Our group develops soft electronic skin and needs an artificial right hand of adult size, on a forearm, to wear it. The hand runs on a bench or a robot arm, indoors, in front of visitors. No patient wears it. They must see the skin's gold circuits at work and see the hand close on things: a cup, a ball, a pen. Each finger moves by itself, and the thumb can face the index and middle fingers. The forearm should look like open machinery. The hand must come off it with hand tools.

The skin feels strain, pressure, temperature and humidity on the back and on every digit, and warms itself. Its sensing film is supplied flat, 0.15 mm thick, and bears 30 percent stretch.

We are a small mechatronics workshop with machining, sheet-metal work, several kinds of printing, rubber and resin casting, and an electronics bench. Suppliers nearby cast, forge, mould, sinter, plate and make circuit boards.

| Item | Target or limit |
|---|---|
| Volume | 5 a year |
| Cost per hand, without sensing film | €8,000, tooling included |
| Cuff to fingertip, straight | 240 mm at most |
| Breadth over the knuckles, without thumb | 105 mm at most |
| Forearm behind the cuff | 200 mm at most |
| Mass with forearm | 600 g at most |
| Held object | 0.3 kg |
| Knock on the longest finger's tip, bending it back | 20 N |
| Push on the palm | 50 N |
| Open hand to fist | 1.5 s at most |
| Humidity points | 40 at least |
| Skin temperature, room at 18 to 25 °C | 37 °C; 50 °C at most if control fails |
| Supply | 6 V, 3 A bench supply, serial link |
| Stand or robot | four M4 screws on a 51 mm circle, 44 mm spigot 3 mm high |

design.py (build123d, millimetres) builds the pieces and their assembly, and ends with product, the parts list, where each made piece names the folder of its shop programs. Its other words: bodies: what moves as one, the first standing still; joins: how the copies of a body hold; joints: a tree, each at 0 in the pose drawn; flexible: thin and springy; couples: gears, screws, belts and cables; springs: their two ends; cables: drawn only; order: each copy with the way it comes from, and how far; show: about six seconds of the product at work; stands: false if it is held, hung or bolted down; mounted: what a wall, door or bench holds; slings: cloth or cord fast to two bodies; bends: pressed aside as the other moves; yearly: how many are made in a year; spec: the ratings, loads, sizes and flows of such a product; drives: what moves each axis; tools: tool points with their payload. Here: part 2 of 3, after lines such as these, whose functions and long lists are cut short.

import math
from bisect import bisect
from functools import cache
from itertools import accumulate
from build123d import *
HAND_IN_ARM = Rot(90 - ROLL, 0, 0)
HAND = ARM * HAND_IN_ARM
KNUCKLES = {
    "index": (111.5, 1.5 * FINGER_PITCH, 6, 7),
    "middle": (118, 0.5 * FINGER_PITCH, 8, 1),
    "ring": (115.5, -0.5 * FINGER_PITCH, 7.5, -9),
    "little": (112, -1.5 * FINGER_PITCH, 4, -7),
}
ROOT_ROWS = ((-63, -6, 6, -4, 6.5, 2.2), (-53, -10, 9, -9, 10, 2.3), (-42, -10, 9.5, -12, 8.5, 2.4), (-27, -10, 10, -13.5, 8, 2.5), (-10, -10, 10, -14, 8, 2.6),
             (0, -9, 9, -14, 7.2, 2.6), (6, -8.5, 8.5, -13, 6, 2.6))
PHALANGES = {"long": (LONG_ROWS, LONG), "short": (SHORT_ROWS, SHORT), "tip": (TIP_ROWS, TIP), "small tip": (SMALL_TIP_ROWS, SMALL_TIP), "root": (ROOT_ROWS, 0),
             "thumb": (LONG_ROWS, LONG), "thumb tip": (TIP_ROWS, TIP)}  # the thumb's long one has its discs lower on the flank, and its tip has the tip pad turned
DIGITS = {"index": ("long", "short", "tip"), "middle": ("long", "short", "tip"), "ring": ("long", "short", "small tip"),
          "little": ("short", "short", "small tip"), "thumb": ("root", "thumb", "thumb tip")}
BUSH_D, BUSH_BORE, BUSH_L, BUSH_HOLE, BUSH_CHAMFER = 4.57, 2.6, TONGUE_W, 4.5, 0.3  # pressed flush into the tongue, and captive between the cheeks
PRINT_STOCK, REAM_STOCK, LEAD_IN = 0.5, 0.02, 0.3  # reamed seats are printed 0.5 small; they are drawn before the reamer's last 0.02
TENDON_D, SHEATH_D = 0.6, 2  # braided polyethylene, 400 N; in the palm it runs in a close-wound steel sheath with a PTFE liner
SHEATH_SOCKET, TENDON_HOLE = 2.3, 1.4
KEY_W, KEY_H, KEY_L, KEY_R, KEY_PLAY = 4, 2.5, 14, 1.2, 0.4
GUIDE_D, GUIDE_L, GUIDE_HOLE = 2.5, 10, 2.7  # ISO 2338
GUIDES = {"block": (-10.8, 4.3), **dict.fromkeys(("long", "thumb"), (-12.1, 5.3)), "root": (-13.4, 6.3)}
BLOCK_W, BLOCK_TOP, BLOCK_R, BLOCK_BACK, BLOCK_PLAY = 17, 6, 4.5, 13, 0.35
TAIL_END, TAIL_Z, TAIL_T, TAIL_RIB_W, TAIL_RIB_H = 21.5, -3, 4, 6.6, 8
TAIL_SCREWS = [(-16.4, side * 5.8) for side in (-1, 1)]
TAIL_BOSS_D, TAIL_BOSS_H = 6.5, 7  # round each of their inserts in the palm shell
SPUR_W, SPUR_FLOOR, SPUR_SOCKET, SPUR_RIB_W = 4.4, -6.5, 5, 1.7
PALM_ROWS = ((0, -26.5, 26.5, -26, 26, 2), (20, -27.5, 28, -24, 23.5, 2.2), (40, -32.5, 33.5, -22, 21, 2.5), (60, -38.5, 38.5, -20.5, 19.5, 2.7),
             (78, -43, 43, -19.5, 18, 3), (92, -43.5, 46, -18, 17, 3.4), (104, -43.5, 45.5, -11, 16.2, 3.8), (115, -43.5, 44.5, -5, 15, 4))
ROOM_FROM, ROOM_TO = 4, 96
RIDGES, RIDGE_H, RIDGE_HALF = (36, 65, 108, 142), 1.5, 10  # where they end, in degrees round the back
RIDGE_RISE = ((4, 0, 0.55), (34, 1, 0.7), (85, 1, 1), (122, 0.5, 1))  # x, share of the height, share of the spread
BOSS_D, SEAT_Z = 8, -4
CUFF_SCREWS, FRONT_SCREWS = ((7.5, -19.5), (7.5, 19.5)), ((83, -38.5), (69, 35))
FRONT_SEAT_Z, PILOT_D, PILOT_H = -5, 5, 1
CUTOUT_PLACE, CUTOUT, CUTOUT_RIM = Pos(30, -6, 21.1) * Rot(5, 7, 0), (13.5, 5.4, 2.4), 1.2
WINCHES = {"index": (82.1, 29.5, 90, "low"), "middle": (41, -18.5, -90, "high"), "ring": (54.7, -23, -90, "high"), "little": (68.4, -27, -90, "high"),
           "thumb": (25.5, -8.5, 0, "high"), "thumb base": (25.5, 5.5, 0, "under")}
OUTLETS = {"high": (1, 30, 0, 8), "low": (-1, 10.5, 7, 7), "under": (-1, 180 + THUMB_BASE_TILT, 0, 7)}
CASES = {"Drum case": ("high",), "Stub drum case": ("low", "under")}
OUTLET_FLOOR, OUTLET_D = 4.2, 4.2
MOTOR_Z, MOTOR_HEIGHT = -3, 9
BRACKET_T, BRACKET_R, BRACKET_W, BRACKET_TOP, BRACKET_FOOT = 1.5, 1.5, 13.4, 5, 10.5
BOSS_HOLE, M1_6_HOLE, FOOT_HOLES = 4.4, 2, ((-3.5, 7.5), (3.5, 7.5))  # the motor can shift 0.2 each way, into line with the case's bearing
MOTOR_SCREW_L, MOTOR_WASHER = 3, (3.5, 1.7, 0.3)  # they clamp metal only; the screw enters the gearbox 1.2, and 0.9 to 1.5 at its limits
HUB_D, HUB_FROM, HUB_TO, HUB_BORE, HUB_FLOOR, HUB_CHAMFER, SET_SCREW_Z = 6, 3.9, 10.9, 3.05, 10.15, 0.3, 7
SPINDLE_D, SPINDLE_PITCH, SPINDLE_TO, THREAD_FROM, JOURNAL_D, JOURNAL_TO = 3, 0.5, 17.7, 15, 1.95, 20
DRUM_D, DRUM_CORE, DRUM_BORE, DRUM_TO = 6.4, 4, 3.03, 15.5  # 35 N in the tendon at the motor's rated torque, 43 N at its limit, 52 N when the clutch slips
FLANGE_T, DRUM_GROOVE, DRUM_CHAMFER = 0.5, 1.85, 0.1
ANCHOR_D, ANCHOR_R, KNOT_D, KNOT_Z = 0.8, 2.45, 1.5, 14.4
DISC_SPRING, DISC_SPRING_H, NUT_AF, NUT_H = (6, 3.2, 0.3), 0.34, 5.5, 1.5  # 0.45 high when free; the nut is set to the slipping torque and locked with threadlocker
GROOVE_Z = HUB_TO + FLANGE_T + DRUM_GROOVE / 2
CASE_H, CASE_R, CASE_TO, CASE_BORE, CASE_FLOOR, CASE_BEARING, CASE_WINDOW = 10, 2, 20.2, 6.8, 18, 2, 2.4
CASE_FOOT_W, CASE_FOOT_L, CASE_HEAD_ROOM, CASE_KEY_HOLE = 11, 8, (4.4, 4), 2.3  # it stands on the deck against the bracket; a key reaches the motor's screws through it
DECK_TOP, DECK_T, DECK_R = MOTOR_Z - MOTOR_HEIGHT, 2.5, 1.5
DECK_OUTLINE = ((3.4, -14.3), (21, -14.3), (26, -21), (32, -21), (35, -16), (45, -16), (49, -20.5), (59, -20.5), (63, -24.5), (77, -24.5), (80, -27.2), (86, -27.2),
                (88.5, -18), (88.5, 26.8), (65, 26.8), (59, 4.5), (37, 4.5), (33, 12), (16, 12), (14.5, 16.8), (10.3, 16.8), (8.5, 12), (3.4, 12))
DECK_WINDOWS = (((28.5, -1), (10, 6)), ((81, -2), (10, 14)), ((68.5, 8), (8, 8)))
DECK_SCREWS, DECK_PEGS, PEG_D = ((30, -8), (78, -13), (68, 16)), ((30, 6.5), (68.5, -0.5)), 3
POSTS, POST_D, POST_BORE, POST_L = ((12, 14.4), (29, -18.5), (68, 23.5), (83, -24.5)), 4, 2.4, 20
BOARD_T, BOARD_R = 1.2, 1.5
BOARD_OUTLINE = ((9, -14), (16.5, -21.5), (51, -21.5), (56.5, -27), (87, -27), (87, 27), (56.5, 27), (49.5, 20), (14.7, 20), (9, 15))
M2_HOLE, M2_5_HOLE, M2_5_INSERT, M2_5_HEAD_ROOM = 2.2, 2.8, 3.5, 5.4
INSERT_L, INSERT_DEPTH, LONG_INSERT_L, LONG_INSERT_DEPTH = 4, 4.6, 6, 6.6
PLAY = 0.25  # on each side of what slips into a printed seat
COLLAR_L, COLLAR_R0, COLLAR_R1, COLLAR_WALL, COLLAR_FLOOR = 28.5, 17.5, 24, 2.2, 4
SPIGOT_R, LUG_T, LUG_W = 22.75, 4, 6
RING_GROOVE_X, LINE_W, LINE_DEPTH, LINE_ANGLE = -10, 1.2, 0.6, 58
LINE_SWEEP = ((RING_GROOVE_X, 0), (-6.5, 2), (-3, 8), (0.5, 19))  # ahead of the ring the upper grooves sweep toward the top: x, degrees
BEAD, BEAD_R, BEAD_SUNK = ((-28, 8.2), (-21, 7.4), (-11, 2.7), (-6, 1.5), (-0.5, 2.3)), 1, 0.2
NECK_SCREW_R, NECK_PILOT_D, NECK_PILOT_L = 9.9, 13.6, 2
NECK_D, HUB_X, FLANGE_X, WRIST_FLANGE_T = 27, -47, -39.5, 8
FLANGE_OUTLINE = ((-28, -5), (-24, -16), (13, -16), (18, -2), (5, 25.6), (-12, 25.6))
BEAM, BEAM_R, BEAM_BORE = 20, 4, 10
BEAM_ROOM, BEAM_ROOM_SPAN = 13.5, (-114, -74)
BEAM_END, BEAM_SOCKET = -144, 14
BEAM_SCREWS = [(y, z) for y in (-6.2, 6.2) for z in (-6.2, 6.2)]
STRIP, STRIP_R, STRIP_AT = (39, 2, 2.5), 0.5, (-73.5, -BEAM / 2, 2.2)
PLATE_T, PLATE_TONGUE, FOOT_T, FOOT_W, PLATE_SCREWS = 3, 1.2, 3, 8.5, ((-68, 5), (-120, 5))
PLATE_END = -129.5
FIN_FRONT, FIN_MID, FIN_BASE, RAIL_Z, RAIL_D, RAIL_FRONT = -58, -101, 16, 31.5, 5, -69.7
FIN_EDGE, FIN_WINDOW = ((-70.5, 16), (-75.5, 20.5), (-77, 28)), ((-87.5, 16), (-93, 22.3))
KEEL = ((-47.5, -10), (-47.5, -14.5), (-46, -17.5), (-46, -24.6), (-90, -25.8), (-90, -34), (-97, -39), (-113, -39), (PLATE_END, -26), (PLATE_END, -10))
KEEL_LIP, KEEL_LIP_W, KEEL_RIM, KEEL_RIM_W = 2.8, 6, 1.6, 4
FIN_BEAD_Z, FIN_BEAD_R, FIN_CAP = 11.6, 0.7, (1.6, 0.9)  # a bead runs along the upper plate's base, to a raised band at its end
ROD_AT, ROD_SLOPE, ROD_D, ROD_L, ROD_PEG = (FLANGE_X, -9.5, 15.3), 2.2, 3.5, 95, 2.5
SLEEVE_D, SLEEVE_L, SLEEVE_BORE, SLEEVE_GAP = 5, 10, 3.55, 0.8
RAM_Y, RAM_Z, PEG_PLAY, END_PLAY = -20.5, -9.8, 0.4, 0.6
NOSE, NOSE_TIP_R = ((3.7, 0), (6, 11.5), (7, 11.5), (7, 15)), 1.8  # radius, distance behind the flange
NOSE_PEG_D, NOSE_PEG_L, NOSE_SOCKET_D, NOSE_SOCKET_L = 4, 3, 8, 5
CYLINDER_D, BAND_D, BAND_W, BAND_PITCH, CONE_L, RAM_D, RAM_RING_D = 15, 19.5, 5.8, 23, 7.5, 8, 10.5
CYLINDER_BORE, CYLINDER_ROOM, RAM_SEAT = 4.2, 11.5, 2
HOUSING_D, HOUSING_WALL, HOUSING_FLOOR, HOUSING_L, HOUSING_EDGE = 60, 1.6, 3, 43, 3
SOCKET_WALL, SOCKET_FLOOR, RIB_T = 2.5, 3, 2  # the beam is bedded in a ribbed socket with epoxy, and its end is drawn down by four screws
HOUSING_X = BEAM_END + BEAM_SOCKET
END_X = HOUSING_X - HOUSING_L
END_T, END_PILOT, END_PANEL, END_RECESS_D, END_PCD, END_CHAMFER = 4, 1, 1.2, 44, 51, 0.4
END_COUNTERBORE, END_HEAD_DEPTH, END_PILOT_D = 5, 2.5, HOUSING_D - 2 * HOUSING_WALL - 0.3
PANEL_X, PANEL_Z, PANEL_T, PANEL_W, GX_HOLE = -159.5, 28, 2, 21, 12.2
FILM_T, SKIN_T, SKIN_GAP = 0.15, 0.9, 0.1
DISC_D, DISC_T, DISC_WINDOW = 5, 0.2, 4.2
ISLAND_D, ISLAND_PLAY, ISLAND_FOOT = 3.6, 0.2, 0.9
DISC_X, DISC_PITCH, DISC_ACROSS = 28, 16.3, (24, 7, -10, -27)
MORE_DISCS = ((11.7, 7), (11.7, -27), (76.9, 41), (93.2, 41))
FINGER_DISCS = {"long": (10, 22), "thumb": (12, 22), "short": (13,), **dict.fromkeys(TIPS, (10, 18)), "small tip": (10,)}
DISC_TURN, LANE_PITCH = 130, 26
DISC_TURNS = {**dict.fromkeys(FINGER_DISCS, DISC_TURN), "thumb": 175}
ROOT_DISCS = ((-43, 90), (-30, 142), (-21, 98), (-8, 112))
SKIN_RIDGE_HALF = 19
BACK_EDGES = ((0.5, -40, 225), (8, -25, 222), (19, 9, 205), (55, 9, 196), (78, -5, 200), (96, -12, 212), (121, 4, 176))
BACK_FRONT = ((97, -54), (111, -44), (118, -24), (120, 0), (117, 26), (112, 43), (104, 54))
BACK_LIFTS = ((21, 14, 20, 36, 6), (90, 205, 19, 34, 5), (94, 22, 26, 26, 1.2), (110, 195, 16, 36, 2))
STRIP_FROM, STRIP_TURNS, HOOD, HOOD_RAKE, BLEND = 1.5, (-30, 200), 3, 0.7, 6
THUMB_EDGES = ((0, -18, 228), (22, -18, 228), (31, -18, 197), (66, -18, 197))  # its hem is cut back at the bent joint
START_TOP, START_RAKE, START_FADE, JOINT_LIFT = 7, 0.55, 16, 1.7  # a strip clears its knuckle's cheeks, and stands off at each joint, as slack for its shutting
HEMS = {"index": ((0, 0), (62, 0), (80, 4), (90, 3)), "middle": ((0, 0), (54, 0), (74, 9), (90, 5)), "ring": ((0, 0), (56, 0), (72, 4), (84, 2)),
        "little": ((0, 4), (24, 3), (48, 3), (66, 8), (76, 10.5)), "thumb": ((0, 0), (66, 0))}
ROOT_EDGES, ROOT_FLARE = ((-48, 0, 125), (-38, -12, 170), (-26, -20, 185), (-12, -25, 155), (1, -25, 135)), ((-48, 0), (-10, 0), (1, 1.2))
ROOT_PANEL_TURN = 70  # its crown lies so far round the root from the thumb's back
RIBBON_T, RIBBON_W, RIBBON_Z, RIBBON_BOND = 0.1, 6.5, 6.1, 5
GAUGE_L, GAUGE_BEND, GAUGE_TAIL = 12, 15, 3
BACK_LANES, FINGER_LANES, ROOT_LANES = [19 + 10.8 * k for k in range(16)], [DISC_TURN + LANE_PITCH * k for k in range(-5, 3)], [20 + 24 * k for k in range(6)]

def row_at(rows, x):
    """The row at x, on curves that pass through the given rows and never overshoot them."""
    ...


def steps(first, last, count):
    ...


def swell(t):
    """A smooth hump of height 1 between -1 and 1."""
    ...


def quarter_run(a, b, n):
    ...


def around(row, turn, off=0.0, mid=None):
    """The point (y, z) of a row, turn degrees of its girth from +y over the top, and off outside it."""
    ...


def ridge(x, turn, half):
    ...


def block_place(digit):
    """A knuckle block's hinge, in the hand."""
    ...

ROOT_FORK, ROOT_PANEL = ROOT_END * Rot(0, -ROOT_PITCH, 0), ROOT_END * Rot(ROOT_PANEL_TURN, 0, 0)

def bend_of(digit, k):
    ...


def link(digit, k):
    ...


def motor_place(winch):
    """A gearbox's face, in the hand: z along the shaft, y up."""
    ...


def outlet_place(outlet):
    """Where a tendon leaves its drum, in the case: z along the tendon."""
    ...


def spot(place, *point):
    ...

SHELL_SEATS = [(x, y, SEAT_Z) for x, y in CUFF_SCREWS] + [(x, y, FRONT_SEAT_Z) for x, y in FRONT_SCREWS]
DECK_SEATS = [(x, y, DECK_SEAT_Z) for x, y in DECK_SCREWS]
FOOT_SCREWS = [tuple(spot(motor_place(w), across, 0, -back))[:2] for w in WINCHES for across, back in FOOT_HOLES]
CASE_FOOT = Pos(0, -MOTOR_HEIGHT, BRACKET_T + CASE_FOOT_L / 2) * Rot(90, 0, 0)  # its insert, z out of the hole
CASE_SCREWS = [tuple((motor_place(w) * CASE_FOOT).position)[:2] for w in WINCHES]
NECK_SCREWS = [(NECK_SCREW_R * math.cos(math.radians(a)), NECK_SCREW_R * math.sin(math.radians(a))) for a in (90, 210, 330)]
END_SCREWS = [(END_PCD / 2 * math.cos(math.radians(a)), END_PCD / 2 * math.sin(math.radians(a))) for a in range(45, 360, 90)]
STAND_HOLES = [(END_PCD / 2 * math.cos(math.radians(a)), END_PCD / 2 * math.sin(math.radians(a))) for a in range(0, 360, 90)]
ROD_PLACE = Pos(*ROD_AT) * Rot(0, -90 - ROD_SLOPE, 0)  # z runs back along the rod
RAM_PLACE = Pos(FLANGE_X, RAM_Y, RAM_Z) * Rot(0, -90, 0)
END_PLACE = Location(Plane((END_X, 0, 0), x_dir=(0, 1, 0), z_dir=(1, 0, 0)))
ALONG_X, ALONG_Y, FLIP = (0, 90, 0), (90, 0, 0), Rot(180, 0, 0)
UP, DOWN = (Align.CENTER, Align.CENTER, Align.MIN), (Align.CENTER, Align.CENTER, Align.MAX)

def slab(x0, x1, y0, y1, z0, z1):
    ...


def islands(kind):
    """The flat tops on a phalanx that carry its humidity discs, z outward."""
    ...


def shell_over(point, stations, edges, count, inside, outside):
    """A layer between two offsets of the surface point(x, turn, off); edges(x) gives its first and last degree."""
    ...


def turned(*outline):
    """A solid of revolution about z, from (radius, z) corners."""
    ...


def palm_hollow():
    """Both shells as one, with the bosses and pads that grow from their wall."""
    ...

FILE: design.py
def make_palm_shell():
    with BuildPart() as shell:
        add(slab(-1, 130, -60, 60, -40, 0))
        for finger in KNUCKLES:  # the pads under the knuckle blocks' tails stand above the parting
            add(block_place(finger) * slab(-TAIL_END - 0.2, -BLOCK_BACK - 0.1, -BLOCK_W / 2 - 0.2, BLOCK_W / 2 + 0.2, TAIL_Z - 7, TAIL_Z))
        add(palm_hollow(), mode=Mode.INTERSECT)
        for digit in DIGITS:
            at = block_place(digit)
            add(at * slab(-TAIL_END - 1, 1 - BLOCK_BACK, -SPUR_W / 2 - PLAY, SPUR_W / 2 + PLAY, SPUR_FLOOR - PLAY, 0), mode=Mode.SUBTRACT)
            if WINCHES[digit][3] != "low":  # the index's stub rises into its slot from below, held by its case
                add(at * slab(2 * PLAY - TAIL_END, SPUR_SOCKET - TAIL_END - 2 * PLAY, -SPUR_RIB_W / 2, SPUR_RIB_W / 2, SPUR_FLOOR - 1, -GUIDES["block"][1] - SHEATH_D / 2 - PLAY))
            with Locations(*[at * Pos(x, y, TAIL_Z) for x, y in TAIL_SCREWS]):
                Cylinder(TAIL_BOSS_D / 2, TAIL_BOSS_H, align=DOWN)
                Cylinder(M2_5_INSERT / 2, LONG_INSERT_DEPTH, align=DOWN, mode=Mode.SUBTRACT)
        with Locations(*FRONT_SCREWS):
            Cylinder(PILOT_D / 2, PILOT_H, align=UP)
        with Locations(*[(x, y, DECK_TOP - DECK_T) for x, y in DECK_PEGS]):
            Cone(PEG_D / 2 - 0.2, PEG_D / 2 - 0.4, DECK_T - 0.5, align=UP)
        with Locations(*SHELL_SEATS, *DECK_SEATS):
            Cylinder(M2_5_HOLE / 2, 16, mode=Mode.SUBTRACT)
            Cylinder(M2_5_HEAD_ROOM / 2, 30, align=DOWN, mode=Mode.SUBTRACT)
    return shell.part


def make_deck():
    with BuildPart() as deck:
        with BuildSketch() as plan:
            Polygon(*DECK_OUTLINE, align=None)
            fillet(plan.vertices(), DECK_R)
            for middle, size in DECK_WINDOWS:
                with Locations(middle):
                    RectangleRounded(*size, DECK_R, mode=Mode.SUBTRACT)
        extrude(amount=DECK_T)
        for places, d in ((FOOT_SCREWS + list(POSTS), 2), (DECK_SCREWS, 2.5), (DECK_PEGS, PEG_D), (CASE_SCREWS, M2_5_HOLE)):  # M2, M2.5, and two plain sizes
            with Locations(*places):
                Hole(d / 2)
    return deck.part


def make_motor_bracket():
    """The N20 gearbox's face lies on z = 0."""
    with BuildPart() as bracket:
        with BuildSketch(Plane.YZ) as side:
            inside = (BRACKET_T - MOTOR_HEIGHT, 0)
            Polygon((BRACKET_TOP, 0), (BRACKET_TOP, BRACKET_T), (-MOTOR_HEIGHT, BRACKET_T), (-MOTOR_HEIGHT, -BRACKET_FOOT), (inside[0], -BRACKET_FOOT), inside, align=None)
            fillet(side.vertices().sort_by_distance(inside)[0], BRACKET_R)
            fillet(side.vertices().sort_by_distance((-MOTOR_HEIGHT, BRACKET_T))[0], BRACKET_R + BRACKET_T)
        extrude(amount=BRACKET_W / 2, both=True)
        Cylinder(BOSS_HOLE / 2, 2 * BRACKET_T, mode=Mode.SUBTRACT)
        with GridLocations(N20_APART, 0, 2, 1):
            Cylinder(M1_6_HOLE / 2, 2 * BRACKET_T, mode=Mode.SUBTRACT)
        with Locations(*[(across, -MOTOR_HEIGHT, -back) for across, back in FOOT_HOLES]):
            Cylinder(M2_HOLE / 2, 2 * BRACKET_T, rotation=ALONG_Y, mode=Mode.SUBTRACT)
    return bracket.part


def make_hub():
    """Its set screw bears on the flat of the motor's shaft; the drum is squeezed against its face."""
    r, spindle, journal = HUB_D / 2, SPINDLE_D / 2, JOURNAL_D / 2
    with BuildPart() as hub:
        add(turned((HUB_BORE / 2 + HUB_CHAMFER, HUB_FROM), (r, HUB_FROM), (r, HUB_TO), (spindle, HUB_TO), (spindle, SPINDLE_TO - HUB_CHAMFER), (spindle - HUB_CHAMFER, SPINDLE_TO),
                   (journal, SPINDLE_TO), (journal, JOURNAL_TO - HUB_CHAMFER), (journal - HUB_CHAMFER, JOURNAL_TO), (0, JOURNAL_TO),
                   (0, HUB_FLOOR), (HUB_BORE / 2, HUB_FLOOR), (HUB_BORE / 2, HUB_FROM + HUB_CHAMFER)))
        with Locations((0, 0, SET_SCREW_Z)):
            Cylinder(1, HUB_D, rotation=(-90, 0, 0), align=UP, mode=Mode.SUBTRACT)  # M2
    return hub.part


def make_drum():
    """The tendon goes from the groove through the small hole, and its knot lies in the cross hole of the outer flange, under the case's window."""
    with BuildPart() as drum:
        with Locations((0, 0, HUB_TO)):
            Cylinder(DRUM_D / 2, DRUM_TO - HUB_TO, align=UP)
        with Locations((0, 0, GROOVE_Z)):
            Cylinder(DRUM_D, DRUM_GROOVE, mode=Mode.SUBTRACT)
            Cylinder(DRUM_CORE / 2, DRUM_GROOVE)
        chamfer(drum.edges().sort_by(Axis.Z)[-1], DRUM_CHAMFER)
        Hole(DRUM_BORE / 2, DRUM_TO)
        with Locations((0, ANCHOR_R, GROOVE_Z)):
            Cylinder(ANCHOR_D / 2, DRUM_D, align=UP, mode=Mode.SUBTRACT)
        with Locations((0, 0, KNOT_Z)):
            Cylinder(KNOT_D / 2, DRUM_D, rotation=(-90, 0, 0), align=UP, mode=Mode.SUBTRACT)
    return drum.part


def drum_case(name, stock=REAM_STOCK):
    """It bears the hub's outer end, and stands 0.2 off the drum's flanges, so that a slack tendon stays in its groove."""
    head_w, head_h = CASE_HEAD_ROOM
    with BuildPart() as case:
        with BuildSketch(Plane.XY.offset(BRACKET_T)):
            RectangleRounded(BRACKET_W, CASE_H, CASE_R)
        extrude(amount=CASE_TO - BRACKET_T)
        add(slab(-CASE_FOOT_W / 2, CASE_FOOT_W / 2, -MOTOR_HEIGHT, 0, BRACKET_T, BRACKET_T + CASE_FOOT_L))
        for outlet in CASES[name]:
            with Locations(outlet_place(outlet) * Pos(0, 0, OUTLET_FLOOR - 1.5)):
                Cylinder(OUTLET_D / 2, OUTLETS[outlet][3] - OUTLET_FLOOR + 1.5, align=UP)
            with Locations(outlet_place(outlet)):
                Cylinder(TENDON_HOLE / 2, BRACKET_W, align=UP, mode=Mode.SUBTRACT)
                with Locations((0, 0, OUTLET_FLOOR)):
                    Cylinder(SHEATH_SOCKET / 2, BRACKET_W, align=UP, mode=Mode.SUBTRACT)
        with BuildSketch():
            Circle(CASE_BORE / 2)
            SlotCenterToCenter(N20_APART, CASE_KEY_HOLE)
        extrude(amount=CASE_FLOOR, mode=Mode.SUBTRACT)
        with Locations((0, 0, CASE_FLOOR)):
            Cylinder((CASE_BEARING - stock) / 2, CASE_TO, mode=Mode.SUBTRACT)
            Cone(CASE_BEARING / 2 + LEAD_IN, CASE_BEARING / 2 - LEAD_IN, 2 * LEAD_IN, align=UP, mode=Mode.SUBTRACT)
            with GridLocations(N20_APART, 0, 2, 1):
                Cylinder(CASE_KEY_HOLE / 2, CASE_TO, mode=Mode.SUBTRACT)
        add(slab(-BRACKET_W, BRACKET_W, -head_w / 2, head_w / 2, 0, head_h), mode=Mode.SUBTRACT)
        add(slab(-CASE_WINDOW / 2, CASE_WINDOW / 2, -CASE_H, CASE_H, GROOVE_Z - DRUM_GROOVE / 2, DRUM_TO), mode=Mode.SUBTRACT)
        with Locations(CASE_FOOT):
            Cylinder(M2_5_INSERT / 2, INSERT_DEPTH, align=DOWN, mode=Mode.SUBTRACT)
    return case.part


def make_drum_case():
    return drum_case("Drum case")


def make_stub_drum_case():
    return drum_case("Stub drum case")


def make_post():
    with BuildPart() as post:
        Cylinder(POST_D / 2, POST_L, align=UP)
        Hole(POST_BORE / 2)
    return post.part


def make_hand_board():
    with BuildPart() as board:
        with BuildSketch() as plan:
            Polygon(*BOARD_OUTLINE, align=None)
            fillet(plan.vertices(), BOARD_R)
            with Locations(*POSTS):
                Circle(M2_HOLE / 2, mode=Mode.SUBTRACT)
        extrude(amount=BOARD_T)
    return board.part


# ---------------------------------------------------------------- wrist and forearm

def collar_r(x):
    return COLLAR_R1 + (COLLAR_R1 - COLLAR_R0) * x / COLLAR_L


def collar_groove(stations):
    """A V-groove along the collar's side, through stations of x and degrees."""
    with BuildPart() as groove:
        for x, angle in stations:
            with BuildSketch(Plane(Rot(angle, 0, 0) * Plane.YZ.offset(x).location)):
                Polygon((collar_r(x) - LINE_DEPTH, 0), (collar_r(x) + LINE_DEPTH, -LINE_W), (collar_r(x) + LINE_DEPTH, LINE_W), align=None)
        loft(ruled=True)
    return groove.part


def collar_bead(side):
    with BuildPart() as bead:
        with BuildLine() as path:
            Spline(*[(x, side * math.sqrt((collar_r(x) - BEAD_SUNK) ** 2 - z * z), z) for x, z in BEAD])
        with BuildSketch(Plane(path.line @ 0, z_dir=path.line % 0)):
            Circle(BEAD_R)
        sweep()
    return bead.part


def make_collar():
    floor = COLLAR_FLOOR - COLLAR_L
    with BuildPart() as collar:
        Cone(COLLAR_R1, COLLAR_R0, COLLAR_L, rotation=(0, -90, 0), align=UP)
        with BuildSketch():
            Polygon(*[(RING_GROOVE_X + dx, collar_r(RING_GROOVE_X + dx) + dr) for dx, dr in ((0, -LINE_DEPTH), (LINE_W, LINE_DEPTH), (-LINE_W, LINE_DEPTH))], align=None)
        revolve(axis=Axis.X, mode=Mode.SUBTRACT)
        for side in (-1, 1):
            add(collar_groove([(x, 90 + side * (90 - LINE_ANGLE - sweep)) for x, sweep in ((-COLLAR_L - 1, 0), *LINE_SWEEP)]), mode=Mode.SUBTRACT)
            add(collar_groove([(x, side * (90 - LINE_ANGLE) - 90) for x in (-COLLAR_L - 1, 1)]), mode=Mode.SUBTRACT)
        add([collar_bead(-1), collar_bead(1)])
        Cylinder(SPIGOT_R, ROOM_FROM - PLAY, rotation=ALONG_X, align=UP)
        with BuildSketch():
            Polygon((floor, 0), (ROOM_FROM, 0), (ROOM_FROM, SPIGOT_R - 2), (-3, SPIGOT_R - 2), (floor, COLLAR_R0 + 1 - COLLAR_WALL), align=None)
        revolve(axis=Axis.X, mode=Mode.SUBTRACT)
        with BuildSketch(Plane(HAND_IN_ARM)):  # lugs for the shells' rear screws
            for x, y in CUFF_SCREWS:
                side = math.copysign(1, y)
                with BuildLine():
                    Polyline((x, y + side * LUG_W / 2), (0, y + side * LUG_W / 2), (0, y + side), (x - 3, y - side * LUG_W / 2), (x, y - side * LUG_W / 2))
                    ThreePointArc((x, y - side * LUG_W / 2), (x + LUG_W / 2, y), (x, y + side * LUG_W / 2))
                make_face()
                with Locations((x, y)):
                    Circle(M2_5_HOLE / 2, mode=Mode.SUBTRACT)
        extrude(amount=LUG_T / 2, both=True)
        with BuildSketch(Plane.YZ.offset(floor)):
            Circle(NECK_PILOT_D / 2 + PLAY)
            with Locations(*NECK_SCREWS):
                Circle(M2_5_HOLE / 2)
        extrude(amount=-COLLAR_FLOOR, mode=Mode.SUBTRACT)
    return collar.part


def make_beam():
    with BuildPart() as beam:
        with BuildSketch(Plane.YZ.offset(FLANGE_X)) as flange:
            Polygon(*FLANGE_OUTLINE, align=None)
            fillet(flange.vertices(), 4.5)
        extrude(amount=WRIST_FLANGE_T)
        fillet(beam.edges().group_by(Axis.X)[0] + beam.edges().group_by(Axis.X)[-1], 3.4)
        with Locations((HUB_X, 0, 0)):
            Cylinder(NECK_D / 2, -COLLAR_L - HUB_X, rotation=ALONG_X, align=UP)
        with Locations((-COLLAR_L, 0, 0)):
            Cylinder(NECK_PILOT_D / 2, NECK_PILOT_L, rotation=ALONG_X, align=UP)
        with BuildSketch(Plane.YZ.offset(BEAM_END)):
            RectangleRounded(BEAM, BEAM, BEAM_R)
        extrude(amount=HUB_X - BEAM_END)
        chamfer(beam.edges().group_by(Axis.X)[0] + beam.edges().group_by(Axis.X)[-1], 0.4)
        Cylinder(BEAM_BORE / 2, 400, rotation=ALONG_X, mode=Mode.SUBTRACT)
        with BuildSketch(Plane.YZ.offset(BEAM_ROOM_SPAN[0])):
            RectangleRounded(BEAM_ROOM, BEAM_ROOM, BEAM_R - 1)
        extrude(amount=BEAM_ROOM_SPAN[1] - BEAM_ROOM_SPAN[0], mode=Mode.SUBTRACT)
        with Locations(STRIP_AT):
            Box(STRIP[0] + KEY_PLAY, STRIP[1], STRIP[2] + KEY_PLAY, mode=Mode.SUBTRACT)
        for side in (Rot(0, 0, 0), Rot(180, 0, 0)):  # grooves for the gold plates
            add(side * slab(PLATE_END - 2 * PLAY, FIN_FRONT - 2 + 2 * PLAY, -PLATE_T / 2 - PLAY, PLATE_T / 2 + PLAY, BEAM / 2 - PLATE_TONGUE - 2 * PLAY, BEAM), mode=Mode.SUBTRACT)
        with Locations(*BEAM_INSERTS):
            Cylinder(M2_5_INSERT / 2, INSERT_DEPTH, align=DOWN, mode=Mode.SUBTRACT)
        with Locations(ROD_PLACE):
            Cylinder((ROD_D + PEG_PLAY) / 2, 2 * ROD_PEG, mode=Mode.SUBTRACT)
        with Locations(RAM_PLACE):
            Cylinder((NOSE_PEG_D + PEG_PLAY) / 2, 2 * NOSE_PEG_L + 1, mode=Mode.SUBTRACT)
    return beam.part


# Inserts in the beam, z out of the hole: for the collar, the two plates and the housing
BEAM_INSERTS = ([Pos(-COLLAR_L, y, z) * Rot(0, 90, 0) for y, z in NECK_SCREWS] + [Pos(x, y, BEAM / 2) for x, y in PLATE_SCREWS]
                + [Pos(x, y, -BEAM / 2) * Rot(180, 0, 0) for x, y in PLATE_SCREWS] + [Pos(BEAM_END, y, z) * Rot(0, -90, 0) for y, z in BEAM_SCREWS])


def plate_foot(side):
    """The tongue and the screwed foot of a gold plate, on its far side."""
    low, high = sorted((side * BEAM / 2, side * (BEAM / 2 + FOOT_T)))
    with BuildPart() as foot:
        add(slab(PLATE_END, FIN_FRONT - 2, -PLATE_T / 2, FOOT_W, low, high))
        add(slab(PLATE_END, FIN_FRONT - 2, -PLATE_T / 2, PLATE_T / 2, low - PLATE_TONGUE, high + PLATE_TONGUE))
        with Locations(*PLATE_SCREWS):
            Cylinder(M2_5_HOLE / 2, 60, mode=Mode.SUBTRACT)
    return foot.part


def make_upper_plate():
    back = lambda points: [(2 * FIN_MID - x, z) for x, z in points]
    with BuildPart() as plate:
        with BuildSketch(Plane.XZ):
            with BuildLine():
                Spline(*FIN_EDGE)
                Polyline(FIN_EDGE[-1], (FIN_EDGE[-1][0], RAIL_Z), *back([(FIN_EDGE[-1][0], RAIL_Z), FIN_EDGE[-1]]), (PLATE_END, FIN_BASE),
                         (PLATE_END, BEAM / 2), (FIN_FRONT, BEAM / 2), (FIN_FRONT, FIN_BASE), FIN_EDGE[0])
            make_face()
            with BuildLine():
                arch = Spline(*FIN_WINDOW, (FIN_MID, 25.5), *back(FIN_WINDOW)[::-1])
                Line(arch @ 0, arch @ 1)
            make_face(mode=Mode.SUBTRACT)
        extrude(amount=PLATE_T / 2, both=True)
        with BuildPart() as rail:
            with Locations((RAIL_FRONT, 0, RAIL_Z)):
                Cylinder(RAIL_D / 2, RAIL_FRONT - PLATE_END - 2, rotation=ALONG_X, align=DOWN)
            fillet(rail.edges().filter_by(GeomType.CIRCLE), 0.8)
        with Locations((FIN_FRONT, -PLATE_T / 2, FIN_BEAD_Z)):
            Cylinder(FIN_BEAD_R, FIN_FRONT - PLATE_END, rotation=ALONG_X, align=DOWN)
        add(slab(FIN_FRONT - FIN_CAP[0], FIN_FRONT, -PLATE_T / 2 - FIN_CAP[1], 0, BEAM / 2, FIN_BASE))
        add(plate_foot(1))
    return plate.part


def make_lower_plate():
    (x0, z0), (x1, z1) = KEEL[3:5]
    with BuildPart() as plate:
        with BuildSketch(Plane.XZ) as side:
            Polygon(*KEEL, align=None)
            fillet(side.vertices().filter_by(lambda v: v.Y < z1 - 1), 2)
        extrude(amount=PLATE_T / 2, both=True)
        with BuildPart() as lip:
            with BuildSketch(Plane.XZ):
                Polygon((x0, z0), (x0, z0 + KEEL_LIP), (x1, z1 + KEEL_LIP), (x1, z1), align=None)
            extrude(amount=KEEL_LIP_W, dir=(0, -1, 0))
            fillet(lip.edges().group_by(Axis.Y)[0], 0.9)
        with BuildSketch(Plane.XZ):  # the rim up its front end
            Polygon(*KEEL[1:3], (x0, z0 + 1), *[(x - KEEL_RIM, z) for x, z in ((x0, z0 + 1), *KEEL[2:0:-1])], align=None)
        extrude(amount=KEEL_RIM_W, dir=(0, -1, 0))
        with BuildSketch(Plane.XZ):  # and round its step
            add(side.sketch_local)
            offset(amount=-KEEL_LIP, kind=Kind.INTERSECTION, mode=Mode.SUBTRACT)
            with Locations((x1, z1 + KEEL_LIP)):
                Rectangle(x1 - KEEL[7][0], BEAM, align=(Align.MAX, Align.MAX), mode=Mode.INTERSECT)
        extrude(amount=KEEL_RIM_W, dir=(0, -1, 0))
        add(plate_foot(-1))
    return plate.part


def make_strip():
    with BuildPart() as strip:
        with BuildSketch(Plane.YZ):
            RectangleRounded(*STRIP[1:], STRIP_R)
        extrude(amount=STRIP[0] / 2, both=True)
    return strip.part


def make_rod():
    with BuildPart() as rod:
        Cylinder(ROD_D / 2, ROD_L, align=UP)
    return rod.part


def make_sleeve():
    with BuildPart() as sleeve:
        Cylinder(SLEEVE_D / 2, SLEEVE_L, align=UP)
        chamfer(sleeve.edges().filter_by(GeomType.CIRCLE).sort_by(Axis.Z)[-1], BUSH_CHAMFER)
        Hole(SLEEVE_BORE / 2)
    return sleeve.part


# The nose from its front peg to its rear face: radius, z
NOSE_OUTLINE = ((NOSE_PEG_D / 2 - 0.3, -NOSE_PEG_L), (NOSE_PEG_D / 2, 0.3 - NOSE_PEG_L), (NOSE_PEG_D / 2, 0), *NOSE)
NOSE_L = NOSE[-1][1]


def make_nose():
    with BuildPart() as nose:
        with BuildSketch(Plane.XZ) as side:
            Polygon((0, -NOSE_PEG_L), *NOSE_OUTLINE, (0, NOSE_L), align=None)
            fillet(side.vertices().sort_by_distance(NOSE[0])[0], NOSE_TIP_R)
        revolve(axis=Axis.Z)
        with Locations((0, 0, NOSE_L)):
            Cylinder(NOSE_SOCKET_D / 2, NOSE_SOCKET_L, align=DOWN, mode=Mode.SUBTRACT)
    return nose.part

def make_cylinder():
    """From the nose's shoulder back to the ram's seat in the housing."""
    r, band, ram, cone = CYLINDER_D / 2, BAND_D / 2, RAM_D / 2, BAND_PITCH + BAND_W
    end = FLANGE_X - NOSE_L - HOUSING_X + RAM_SEAT - END_PLAY
    with BuildPart() as cylinder:
        add(turned((0, 0), (band, 0), (band, BAND_W), (r, BAND_W), (r, BAND_PITCH), (band, BAND_PITCH), (band, cone), (r, cone), (r - 0.3, cone + 2),
                   (ram + 0.4, cone + CONE_L), (ram + 0.4, cone + CONE_L + 2), (RAM_RING_D / 2, cone + CONE_L + 2), (RAM_RING_D / 2, cone + CONE_L + 4.5),
                   (ram, cone + CONE_L + 4.5), (ram, end - 0.4), (ram - 0.4, end), (0, end)))
        fillet(cylinder.edges().filter_by(GeomType.CIRCLE).filter_by(lambda e: e.radius > band - 0.1), 0.7)
        Cylinder((NOSE_SOCKET_D - PEG_PLAY) / 2, NOSE_SOCKET_L - 1, align=DOWN)
        Hole(CYLINDER_BORE / 2)
        with Locations((0, 0, 2)):
            Cylinder(CYLINDER_ROOM / 2, cone - 2, align=UP, mode=Mode.SUBTRACT)
    return cylinder.part


def make_housing():
    """Open toward -x. Eight ribs tie the beam's socket to the wall."""
    inner, floor, socket = HOUSING_D / 2 - HOUSING_WALL, HOUSING_X - HOUSING_FLOOR, BEAM + 2 * PLAY + 2 * SOCKET_WALL
    panel = (PANEL_X - PANEL_W / 2, PANEL_X + PANEL_W / 2)
    with BuildPart() as room:
        with Locations((END_X, 0, 0)):
            Cylinder(inner, floor - END_X, rotation=ALONG_X, align=UP)
        with BuildSketch(Plane.YZ.offset(END_X + END_PILOT)):
            with Locations(*END_SCREWS):
                Circle(BOSS_D / 2)
        extrude(amount=2 * INSERT_DEPTH, mode=Mode.SUBTRACT)
        with BuildSketch(Plane.YZ.offset(BEAM_END - SOCKET_FLOOR)):
            RectangleRounded(socket, socket, BEAM_R + SOCKET_WALL)
        extrude(amount=HOUSING_L, mode=Mode.SUBTRACT)
        for angle in range(0, 360, 45):
            with BuildSketch(Plane(Rot(angle, 0, 0) * Plane.XZ.location)):
                Polygon((BEAM_END - SOCKET_FLOOR, BEAM / 2), (BEAM_END - SOCKET_FLOOR, socket / 2 + 2), (floor - 5, inner + 1), (floor, inner + 1), (floor, BEAM / 2), align=None)
            extrude(amount=RIB_T / 2, both=True, mode=Mode.SUBTRACT)
        for side in (Rot(0, 0, 0), Rot(180, 0, 0)):
            add(side * slab(panel[0] - PANEL_T, panel[1] + PANEL_T, -inner, inner, PANEL_Z - PANEL_T, HOUSING_D), mode=Mode.SUBTRACT)
    with BuildPart() as housing:
        with Locations((END_X, 0, 0)):
            Cylinder(HOUSING_D / 2, HOUSING_L, rotation=ALONG_X, align=UP)
        fillet(housing.edges().filter_by(GeomType.CIRCLE).sort_by(Axis.X)[-1], HOUSING_EDGE)
        add(room.part, mode=Mode.SUBTRACT)
        for side, d in ((Rot(0, 0, 0), ROCKER_HOLE), (Rot(180, 0, 0), GX_HOLE)):  # flats for the switch and the socket
            add(side * slab(*panel, -inner, inner, PANEL_Z, HOUSING_D), mode=Mode.SUBTRACT)
            with Locations(side * Pos(PANEL_X, 0, PANEL_Z)):
                Cylinder(d / 2, 4 * PANEL_T, mode=Mode.SUBTRACT)
        with BuildSketch(Plane.YZ.offset(BEAM_END)):
            RectangleRounded(BEAM + 2 * PLAY, BEAM + 2 * PLAY, BEAM_R)
        extrude(amount=BEAM_SOCKET, mode=Mode.SUBTRACT)
        with BuildSketch(Plane.YZ.offset(BEAM_END)):
            Circle(BEAM_BORE / 2)
            with Locations(*BEAM_SCREWS):
                Circle(M2_5_HOLE / 2)
        extrude(amount=-SOCKET_FLOOR, mode=Mode.SUBTRACT)
        with Locations((HOUSING_X - RAM_SEAT, RAM_Y, RAM_Z)):
            Cylinder((RAM_D + PEG_PLAY) / 2, RAM_SEAT, rotation=ALONG_X, align=UP, mode=Mode.SUBTRACT)
        with Locations(ROD_PLACE * Pos(0, 0, ROD_L - ROD_PEG + END_PLAY)):
            Cylinder(ROD_D / 2 + PLAY, 10, align=DOWN, mode=Mode.SUBTRACT)
        with Locations(*[END_PLACE * Pos(u, v, END_PILOT) for u, v in END_SCREWS]):
            Cylinder(M2_5_INSERT / 2, INSERT_DEPTH, align=UP, mode=Mode.SUBTRACT)
    return housing.part


def make_end_plate():
    """z = 0 lies on the housing's rim. Its outside is a plain flange for a stand or a robot: four M4 holes on PCD 51, round a centring recess."""
    with BuildPart() as plate:
        Cylinder(HOUSING_D / 2, END_T, align=DOWN)
        Cylinder(END_PILOT_D / 2, END_PILOT, align=UP)
        chamfer([plate.edges().filter_by(GeomType.CIRCLE).sort_by(Axis.Z)[k] for k in (0, -1)], END_CHAMFER)
        with Locations((0, 0, END_PILOT - END_PANEL)):
            Cylinder(END_RECESS_D / 2, 10, align=DOWN, mode=Mode.SUBTRACT)
        for places, d in ((STAND_HOLES, 4), (END_SCREWS, M2_5_HOLE)):
            with Locations(*places):
                Hole(d / 2)
        with Locations(*[(u, v, -END_T) for u, v in END_SCREWS]):
            Cylinder(END_COUNTERBORE / 2, END_HEAD_DEPTH, align=UP, mode=Mode.SUBTRACT)
    return plate.part


# ---------------------------------------------------------------- skin

def back_point(x, turn, off):
    """The back panel, off outside its inner face, in the hand. It bridges the ridges and stands off at its loose corners."""
    lift = sum(h * swell((x - at) / along) * swell((turn - round_) / across) for at, round_, along, across, h in BACK_LIFTS)
    drape = RIDGE_H * row_at(RIDGE_RISE, x)[0]
    drape = drape * math.tanh(1.6 * ridge(x, turn, SKIN_RIDGE_HALF) / drape) / math.tanh(1.6) if drape else 0
    return Vector(x, *around(row_at(PALM_ROWS, x), turn, off + SKIN_GAP + drape + lift, 0))


def root_point(x, turn, off):
    return Vector(x, *around(row_at(ROOT_ROWS, x), turn + ROOT_PANEL_TURN, off + SKIN_GAP + row_at(ROOT_FLARE, x)[0])).rotate(Axis.X, -ROOT_PANEL_TURN)


def strip_links(digit):
    """The phalanges under a strip: number, kind, and the distance from the strip's knuckle to each one's hinge."""
    kinds = list(enumerate(DIGITS[digit]))[digit == "thumb":]
    return [(k, kind, start) for (k, kind), start in zip(kinds, [0, *accumulate(PHALANGES[kind][1] for _, kind in kinds)])]


@cache
def skin_rows(kind):
    """A phalanx's rows; a fingertip's end is drawn out into a loose hood."""
    rows, length = PHALANGES[kind]
    if "tip" not in kind:
        return rows
    return (*rows[:2], (length - 7, -7.2, 7.2, -10.5, 4.2, 2.4), (length - 1, -6.4, 6.4, -9, 3.2, 2.2), (length + HOOD - 1, -4.8, 4.8, -8, 1.4, 2), (length + HOOD, -4, 4, -7.5, 0.5, 2))


def strip_point(digit, s, turn, off):
    """A finger strip at the distance s from its knuckle, in the frame of its first phalanx."""
    links = strip_links(digit)
    passed = [1, *(1 - swell(min(max((s - start + BLEND) / (2 * BLEND), 0), 1)) for _, _, start in links[1:]), 0]
    hem = row_at(HEMS[digit], s)[0] * max((turn - 165) / (STRIP_TURNS[1] - 165), 0) ** 2
    off += sum(JOINT_LIFT * swell((s - start - 2) / (BLEND + 2)) for _, _, start in links[1:]) * swell((turn - 90) / 200)
    scallop = START_RAKE * min(max(1 - (s - STRIP_FROM) / START_FADE, 0), 1)
    point, origin, angle = Vector(), Vector(), 0
    for (k, kind, start), share in zip(links, (a - b for a, b in zip(passed, passed[1:]))):
        c, n = math.cos(math.radians(angle)), math.sin(math.radians(angle))
        if share:
            y, z = around(row_at(skin_rows(kind), s - start), turn, off + SKIN_GAP)
            rake = HOOD_RAKE * max((s - start) / (PHALANGES[kind][1] + HOOD), 0) ** 2 if "tip" in kind else 0
            y, z = y - 0.4 * hem, z - 0.9 * hem
            x = s - start - rake * z / 2 + scallop * (START_TOP - z)
            point += (origin + Vector(x * c + z * n, y, z * c - x * n)) * share
        origin += Vector(c, 0, -n) * PHALANGES[kind][1]
        angle += bend_of(digit, k + 1) if k < 2 else 0
    return point


class Panel:
    """A panel of skin: its surface, the stations and edges of its sections, its discs and the lanes of its mesh, its place, and the body under each part of it."""

    def __init__(self, name):
        self.name = name
        if name == "back":
            self.point, self.place, self.count = back_point, HAND, 48
            self.stations, self.edges = steps(BACK_EDGES[0][0], 19, 8) + steps(22.5, BACK_EDGES[-1][0], 22), lambda x: row_at(BACK_EDGES, x)
            grid = [(DISC_X + k * DISC_PITCH, across) for k in range(5) for across in DISC_ACROSS] + list(MORE_DISCS)
            self.discs = [(x, 90 - 90 * across / self.quarter(x)) for x, across in grid]
            self.lanes = [(turn, 2, KNUCKLES[list(KNUCKLES)[n // 4]][0] - 1) for n, turn in enumerate(BACK_LANES)]
            self.body = lambda x: "palm"
        elif name == "root":
            self.point, self.place, self.count = root_point, link("thumb", 0) * ROOT_PANEL, 16
            self.stations, self.edges = steps(ROOT_EDGES[0][0], ROOT_EDGES[-1][0], 16), lambda x: row_at(ROOT_EDGES, x)
            self.discs = ROOT_DISCS
            spans = [[x for x in self.stations[1:-1] if self.edges(x)[0] + 14 < turn < self.edges(x)[1] - 14] for turn in ROOT_LANES]
            self.lanes = [(turn, span[0], span[-1]) for turn, span in zip(ROOT_LANES, spans)]
            self.body = lambda x: "thumb 1"
        else:
            links = strip_links(name)
            self.point, self.place, self.count = lambda s, turn, off: strip_point(name, s, turn, off), link(name, links[0][0]), 18
            end = links[-1][2] + PHALANGES[links[-1][1]][1] + HOOD
            self.stations = [*steps(STRIP_FROM, end - 8, round(end / 3.2)), end - 5, end - 2.7, end - 1.1, end]
            self.edges = lambda s: row_at(THUMB_EDGES, s) if name == "thumb" else STRIP_TURNS
            self.discs = [(start + x, DISC_TURNS[kind]) for _, kind, start in links for x in FINGER_DISCS[kind]]
            self.lanes = [(turn, STRIP_FROM + 1.5, self.stations[-5]) for turn in FINGER_LANES]
            if name == "thumb":  # one more lane on its deep hem
                self.lanes.append((FINGER_LANES[-1] + LANE_PITCH, self.lanes[0][1], THUMB_EDGES[1][0]))
            self.body = lambda s: f"{name} {max(k for k, _, start in links if s >= start) + 1}"

    @staticmethod
    def quarter(x):
        y0, y1, _, z1, n = row_at(PALM_ROWS, x)
        return quarter_run((y1 - y0) / 2, z1, n)[-1]

    def slopes(self, s, turn, off):
        """How the surface runs along the panel, for each mm, and round it, for each degree."""
        return self.point(s + 0.5, turn, off) - self.point(s - 0.5, turn, off), (self.point(s, turn + 2, off) - self.point(s, turn - 2, off)) / 4

    def seats(self):
        """The top face of each humidity disc, z outward."""
        if self.name in DIGITS:
            return [self.place.inverse() * link(self.name, k) * top * Pos(0, 0, DISC_T) for k, kind, _ in strip_links(self.name) for top in islands(kind)]
        found = []
        for s, turn in self.discs:
            along, across = self.slopes(s, turn, FILM_T)
            found.append(Location(Plane(self.point(s, turn, FILM_T), x_dir=along, z_dir=across.cross(along))) * Pos(0, 0, DISC_T))
        return found

    def islands(self, frame=Location()):
        """What carries the discs of the back or the root, from their undersides down into its wall."""
        lifts = [(back_point(x, turn, 0) - Vector(x, *around(row_at(PALM_ROWS, x), turn, 0, 0))).length if self.name == "back" else ISLAND_FOOT for x, turn in self.discs]
        return [frame * at * Pos(0, 0, -DISC_T) * FLIP * Solid.make_cylinder(ISLAND_D / 2, lift + ISLAND_FOOT) for at, lift in zip(self.seats(), lifts)]

    def sheet(self, inside, outside):
        """A layer of the panel, before its holes."""
        with BuildPart() as sheet:
            add(shell_over(self.point, self.stations, self.edges, self.count, inside, outside))
            if self.name == "back":
                with BuildSketch():
                    with BuildLine():
                        Spline(*BACK_FRONT)
                        Polyline(BACK_FRONT[-1], (130, BACK_FRONT[-1][1]), (130, BACK_FRONT[0][1]), BACK_FRONT[0])
                    make_face()
                extrude(amount=40, both=True, mode=Mode.SUBTRACT)
        return sheet.part


PANELS = {name: Panel(name) for name in ("back", "root", *DIGITS)}


def skin(name):
    """The cover, with a lipped window over each disc."""
    with BuildPart() as cover:
        add(PANELS[name].sheet(FILM_T, FILM_T + SKIN_T))
        with Locations(*PANELS[name].seats()):
            Cylinder(DISC_WINDOW / 2, 4, mode=Mode.SUBTRACT)
            Cylinder(DISC_D / 2, 2, align=DOWN, mode=Mode.SUBTRACT)
    return cover.part


def make_back_skin():
    return skin("back")


def make_root_skin():
    return skin("root")


def make_thumb_skin():
    return skin("thumb")


def make_index_skin():
    return skin("index")


def make_middle_skin():
    return skin("middle")


def make_ring_skin():
    return skin("ring")


def make_little_skin():
    return skin("little")


# ---------------------------------------------------------------- bought parts

def make_film(name):
    """It comes flat, and is drawn as it lies in its cover."""
    with BuildPart() as film:
        add(PANELS[name].sheet(0, FILM_T))
        with Locations(*PANELS[name].seats()):
            Cylinder((ISLAND_D + ISLAND_PLAY) / 2, 4, mode=Mode.SUBTRACT)
    return film.part


def make_gauge():
    """A ribbon's bonded end, and its first bend round the hinge; from there it goes on as a cable"""
    middle, bent = RIBBON_Z + RIBBON_T / 2, Rot(0, -GAUGE_BEND, 0)
    with BuildPart() as gauge:
        with BuildLine():
            bonded = Line((RIBBON_BOND, 0, middle), (0, 0, middle))
            arc = TangentArc(bonded @ 1, spot(bent, 0, 0, middle), tangent=bonded % 1)
            Line(arc @ 1, spot(bent, -GAUGE_TAIL, 0, middle))
        with BuildSketch(Plane.YZ.offset(RIBBON_BOND)):
            with Locations((0, middle)):
                Rectangle(RIBBON_W, RIBBON_T)
        sweep()
    return gauge.part


def make_humidity_disc():
    with BuildPart() as disc:
        Cylinder(DISC_D / 2, DISC_T, align=DOWN)
    return disc.part


def make_thermal_cutout():
    with BuildPart() as cutout:
        Box(*CUTOUT, align=DOWN)
        fillet(cutout.edges().filter_by(Axis.X), 0.5)
    return cutout.part


def make_insert(d, length):
    with BuildPart() as insert:
        Cylinder((d + 1) / 2, length, align=DOWN)
        Hole(d / 2)
    return insert.part


def make_cap_screw(d, length):
    head, key = {1.6: (3, 1.5), 2: (3.8, 1.5), 2.5: (4.5, 2)}[d]  # ISO 4762
    with BuildPart() as screw:
        Cylinder(head / 2, d, align=UP)
        Cylinder(d / 2, length, align=DOWN)
        chamfer([screw.edges().filter_by(GeomType.CIRCLE).sort_by(Axis.Z)[k] for k in (0, -1)], d / 10)
        with BuildSketch(Plane.XY.offset(d)):
            RegularPolygon(key / 2, 6, major_radius=False)
        extrude(amount=-0.55 * d, mode=Mode.SUBTRACT)
    return screw.part


def make_button_screw():
    d, length, head, rim, top, high, key = 2.5, 6, 4.7, 0.2, 1.9, 1.4, 1.5  # ISO 7380
    with BuildPart() as screw:
        with BuildSketch(Plane.XZ):
            with BuildLine():
                Polyline((top / 2, high), (0, high), (0, -length), (d / 2, -length), (d / 2, 0), (head / 2, 0), (head / 2, rim))
                RadiusArc((top / 2, high), (head / 2, rim), d)
            make_face()
        revolve(axis=Axis.Z)
        chamfer(screw.edges().filter_by(GeomType.CIRCLE).sort_by(Axis.Z)[0], d / 10)
        with BuildSketch(Plane.XY.offset(high)):
            RegularPolygon(key / 2, 6, major_radius=False)
        extrude(amount=-0.7 * high, mode=Mode.SUBTRACT)
    return screw.part


def make_motor_washer():
    outside, bore, t = MOTOR_WASHER
    with BuildPart() as washer:
        Cylinder(outside / 2, t, align=UP)
        Hole(bore / 2)
    return washer.part


def make_set_screw():
    with BuildPart() as screw:
        Cylinder(1, 2, align=DOWN)
        chamfer(screw.edges().filter_by(GeomType.CIRCLE).sort_by(Axis.Z)[0], 0.24)
        with BuildSketch():
            RegularPolygon(0.45, 6, major_radius=False)
        extrude(amount=-0.8, mode=Mode.SUBTRACT)
    return screw.part


def make_guide_pin():
    with BuildPart() as pin:
        Cylinder(GUIDE_D / 2, GUIDE_L, align=UP)
        chamfer(pin.edges().filter_by(GeomType.CIRCLE), GUIDE_D / 10)
    return pin.part


def make_disc_spring():
    outside, bore, t = DISC_SPRING
    with BuildPart() as spring:
        add(turned((outside / 2, 0), (outside / 2, t), (bore / 2, DISC_SPRING_H), (bore / 2, DISC_SPRING_H - t)))
    return spring.part


def make_thin_nut():
    with BuildPart() as nut:
        with BuildSketch():
            RegularPolygon(NUT_AF / 2, 6, major_radius=False)
            Circle(SPINDLE_D / 2, mode=Mode.SUBTRACT)
        extrude(amount=NUT_H)
        add(turned((0, 0), (NUT_AF / 2, 0), (NUT_AF / 2 + 0.6, 0.45), (NUT_AF / 2 + 0.6, NUT_H - 0.45), (NUT_AF / 2, NUT_H), (0, NUT_H)), mode=Mode.INTERSECT)
    return nut.part


N20_W = 12  # width
N20_H = 10  # thickness over the flats
N20_GEARS = 9  # gearbox length
N20_CAN = 15  # motor length behind the gearbox
N20_BACK = 32  # length behind the front, terminals or encoder included
N20_SHAFT = 3  # shaft diameter
N20_FLAT = 2.5  # shaft over its flat
N20_SHAFT_L = 10  # shaft length from the front
N20_BOSS = 4  # boss round the shaft, diameter
N20_BOSS_H = 0.8  # boss height
N20_APART = 9  # the two M1.6 threads, centre to centre
N20_ENCODER = 12  # width of the encoder's board, 0 without

def make_gear_motor_micro_motor():
    end = -N20_GEARS - N20_CAN
    top = Align.CENTER, Align.CENTER, Align.MAX
    with BuildPart() as motor:
        Box(N20_W, N20_H, 1.5, align=top)  # front plate
        with Locations((0, 0, -N20_GEARS + 1)):
            Box(N20_W, N20_H, 1, align=top)
        with Locations((N20_W / 2 - 1.1, 1.1 - N20_H / 2, -0.5), (1.1 - N20_W / 2, N20_H / 2 - 1.1, -0.5)):
            Cylinder(1, N20_GEARS - 1, align=top)  # posts between the plates
        with Locations((-1.8, -1.8, 0.8 - N20_GEARS)):
            Cylinder(2.9, 3.2, align=(Align.CENTER, Align.CENTER, Align.MIN))  # a middle gear
        Cylinder(N20_BOSS / 2, N20_BOSS_H, align=(Align.CENTER, Align.CENTER, Align.MIN))
        Cylinder(N20_SHAFT / 2 + 0.03, 4, mode=Mode.SUBTRACT)
        with Locations((-N20_APART / 2, 0, 0), (N20_APART / 2, 0, 0)):
            Cylinder(0.8, 4, mode=Mode.SUBTRACT)
        with BuildSketch(Plane.XY.offset(-N20_GEARS)):
            Circle(N20_W / 2)
            Rectangle(N20_W + 1, N20_H, mode=Mode.INTERSECT)
        extrude(amount=-N20_CAN)
        with Locations((0, 0, end)):
            Cylinder(2.5, 1, align=top)  # rear bearing
        with Locations((-4, 0, end), (4, 0, end)):
            Box(0.4, 1.8, 3, align=top)  # terminals
        if N20_ENCODER:
            with Locations((0, 0, end - 2)):
                Box(N20_ENCODER, N20_H, 1, align=top)
                Cylinder(0.5, 4, align=top)
            with Locations((0, 0, -N20_BACK)):
                Cylinder(3.8, 3, align=(Align.CENTER, Align.CENTER, Align.MIN))  # magnet on the motor's rear shaft
    return motor.part

def make_gear_motor_micro_shaft():
    with BuildPart() as shaft:
        with Locations((0, 0, -4.5)):
            Cylinder(N20_SHAFT / 2, N20_SHAFT_L + 4.5, align=(Align.CENTER, Align.CENTER, Align.MIN))
        with Locations((0, N20_FLAT - N20_SHAFT / 2, N20_BOSS_H + 0.2)):
            Box(N20_SHAFT, N20_SHAFT, N20_SHAFT_L, align=(Align.CENTER, Align.MIN, Align.MIN), mode=Mode.SUBTRACT)
        with BuildSketch(Plane.XY.offset(-4.5)):
            Circle(3.3)
            with PolarLocations(3.5, 22):
                Rectangle(0.9, 0.5)  # teeth of the last gear
        extrude(amount=2.8)
    return shaft.part

GX_RING = 4  # pins on the circle
GX_MID = 0  # pins in the middle, 0 or 1
GX_PC = 5.4  # pins' circle
GX_PIND = 1  # pin diameter
GX_THREAD = 12  # thread, pitch 1 mm
GX_FRONT = 9.5  # from the panel's back to the front end
GX_FLANGE = 15  # flange diameter
GX_FT = 2  # flange thickness
GX_REAR = 12  # diameter behind the flange
GX_BACK = 6.5  # from the panel's back to the insert's end
GX_CUP = 3.5  # length of the solder cups
GX_L = 19.5  # length overall
GX_INSIDE = 9.6  # bore for the plug
GX_NUT = 14  # nut across flats
GX_NUTT = 2  # nut thickness

def make_circular_gx_shell():
    with BuildPart() as shell:
        with BuildSketch(Plane.XY.offset(-GX_BACK)):
            Circle(GX_REAR / 2)
        extrude(amount=GX_BACK)
        with BuildSketch(Plane.XY.offset(-GX_FT)):
            Circle(GX_FLANGE / 2)
        extrude(amount=GX_FT)
        with BuildSketch():
            Circle(GX_THREAD / 2)
        extrude(amount=GX_FRONT)
        chamfer(shell.faces().sort_by(Axis.Z)[-1].edges(), 0.4)
        Cylinder(GX_INSIDE / 2, 3 * GX_L, mode=Mode.SUBTRACT)
        with Locations((0, GX_INSIDE / 2, 0)):  # the slot for the plug's key
            Box(2.2, 1.2, GX_FRONT + 1, align=(Align.CENTER, Align.CENTER, Align.MIN), mode=Mode.SUBTRACT)
    return shell.part

def make_circular_gx_insert():
    with BuildPart() as insert:
        with Locations((0, 0, -GX_BACK)):
            Cylinder(GX_INSIDE / 2, GX_BACK + 1, align=(Align.CENTER, Align.CENTER, Align.MIN))
        with PolarLocations(GX_PC / 2, GX_RING, start_angle=90 + 180 / GX_RING):
            Cylinder(GX_PIND / 2, 3 * GX_L, mode=Mode.SUBTRACT)
        if GX_MID:
            Cylinder(GX_PIND / 2, 3 * GX_L, mode=Mode.SUBTRACT)
    return insert.part

def make_circular_gx_pins():
    with BuildPart() as pins:
        with BuildSketch(Plane.XY.offset(-GX_BACK - GX_CUP)) as ends:
            with PolarLocations(GX_PC / 2, GX_RING, start_angle=90 + 180 / GX_RING):
                Circle(GX_PIND / 2)
            if GX_MID:
                Circle(GX_PIND / 2)
        extrude(amount=GX_L - 2)
        chamfer(pins.faces().group_by(Axis.Z)[-1].edges(), 0.2 * GX_PIND)
        with BuildSketch(Plane.XY.offset(-GX_BACK - GX_CUP)):  # hollow ends for the solder
            with PolarLocations(GX_PC / 2, GX_RING, start_angle=90 + 180 / GX_RING):
                Circle(0.32 * GX_PIND)
            if GX_MID:
                Circle(0.32 * GX_PIND)
        extrude(amount=GX_CUP - 0.5, mode=Mode.SUBTRACT)
    return pins.part

def make_circular_gx_nut():
    with BuildPart() as nut:
        with BuildSketch(Plane.XY.offset(2)):
            RegularPolygon(GX_NUT / 2, 6, major_radius=False)
            Circle(GX_THREAD / 2 + 0.04, mode=Mode.SUBTRACT)
        extrude(amount=GX_NUTT)
    return nut.part

ROCKER_HOLE = 15  # hole in the panel
ROCKER_BEZEL = 18  # bezel's diameter
ROCKER_LIP = 1.8  # bezel's height above the panel
ROCKER_PANEL_MIN = 0.8  # thinnest panel
ROCKER_PANEL_MAX = 2.5  # thickest panel
ROCKER_DEPTH = 12  # body behind the panel's front, without terminals
ROCKER_BALL = 12.2  # rocker's diameter
ROCKER_TIP = 10  # rocker's tilt to either side
ROCKER_TABS = [(0, -3.5), (0, 3.5)]  # terminals' places
ROCKER_TAB = 4.8  # terminals' width
ROCKER_TAB_T = 0.8  # terminals' thickness
ROCKER_TAB_L = 7  # terminals' length

def make_round_rocker_switch_body():
    r, down = ROCKER_HOLE / 2 - 0.15, (Align.CENTER, Align.CENTER, Align.MAX)
    with BuildPart() as body:
        Cylinder(ROCKER_BEZEL / 2, ROCKER_LIP, align=(Align.CENTER, Align.CENTER, Align.MIN))
        fillet(body.edges().group_by(Axis.Z)[-1], ROCKER_LIP / 2)
        Cylinder(r, ROCKER_DEPTH, align=down)
        with BuildSketch(Plane.XZ):
            for s in (-1, 1):
                with BuildLine():
                    Polyline((s * (r - 1), -ROCKER_PANEL_MIN), (s * (r + 0.15), -ROCKER_PANEL_MIN), (s * (r + 0.9), -ROCKER_PANEL_MAX - 0.4), (s * (r - 0.2), -ROCKER_DEPTH + 1), (s * (r - 1), -ROCKER_DEPTH + 1), close=True)
                make_face()
        extrude(amount=2.5, both=True)  # sprung wings: their slope grips the hole's back edge at any panel thickness
        Sphere(ROCKER_BALL / 2 + 0.2, mode=Mode.SUBTRACT)  # the seat that the rocker tips in
        with Locations(*[(x, y, 0.5 - ROCKER_DEPTH) for x, y in ROCKER_TABS]):
            Box(ROCKER_TAB, ROCKER_TAB_T, ROCKER_TAB_L + 0.5, align=down)
        with Locations(*[Location((x, y, 3 - ROCKER_DEPTH - ROCKER_TAB_L), (90, 0, 0)) for x, y in ROCKER_TABS]):
            Cylinder(ROCKER_TAB / 6, 2, mode=Mode.SUBTRACT)
    return body.part

def make_round_rocker_switch_rocker():
    r, up = ROCKER_BALL / 2, ROCKER_LIP - 0.2
    with BuildPart() as rocker:
        with Locations(Location((0, 0, 0), (ROCKER_TIP, 0, 0))):
            Sphere(r)  # a ball cut to a rocker, so that it tips in its seat without a gap
            with Locations((0, 0, -r / 2)):
                Box(2 * r, 2 * r, r, align=(Align.CENTER, Align.CENTER, Align.MAX), mode=Mode.SUBTRACT)
            for side, align in ((1, Align.MIN), (-1, Align.MAX)):
                with Locations(Location((0, 0, up), (side * ROCKER_TIP, 0, 0))):
                    Box(3 * r, 3 * r, 2 * r, align=(Align.CENTER, align, Align.MIN), mode=Mode.SUBTRACT)
            with Locations(Location((0, 0, up), (ROCKER_TIP, 0, 0))):
                with Locations((0, r / 2, 0)):
                    Box(r / 12, r / 3, 0.4, mode=Mode.SUBTRACT)  # I
            with Locations(Location((0, 0, up), (-ROCKER_TIP, 0, 0))):
                with Locations((0, -r / 2, 0)):
                    Torus(r / 6, r / 24, mode=Mode.SUBTRACT)  # O
    return rocker.part


# ---------------------------------------------------------------- where the copies lie

JOINTS = [(digit, k) for digit in DIGITS for k in range(3)]
MOTORS = [HAND * motor_place(w) for w in WINCHES]
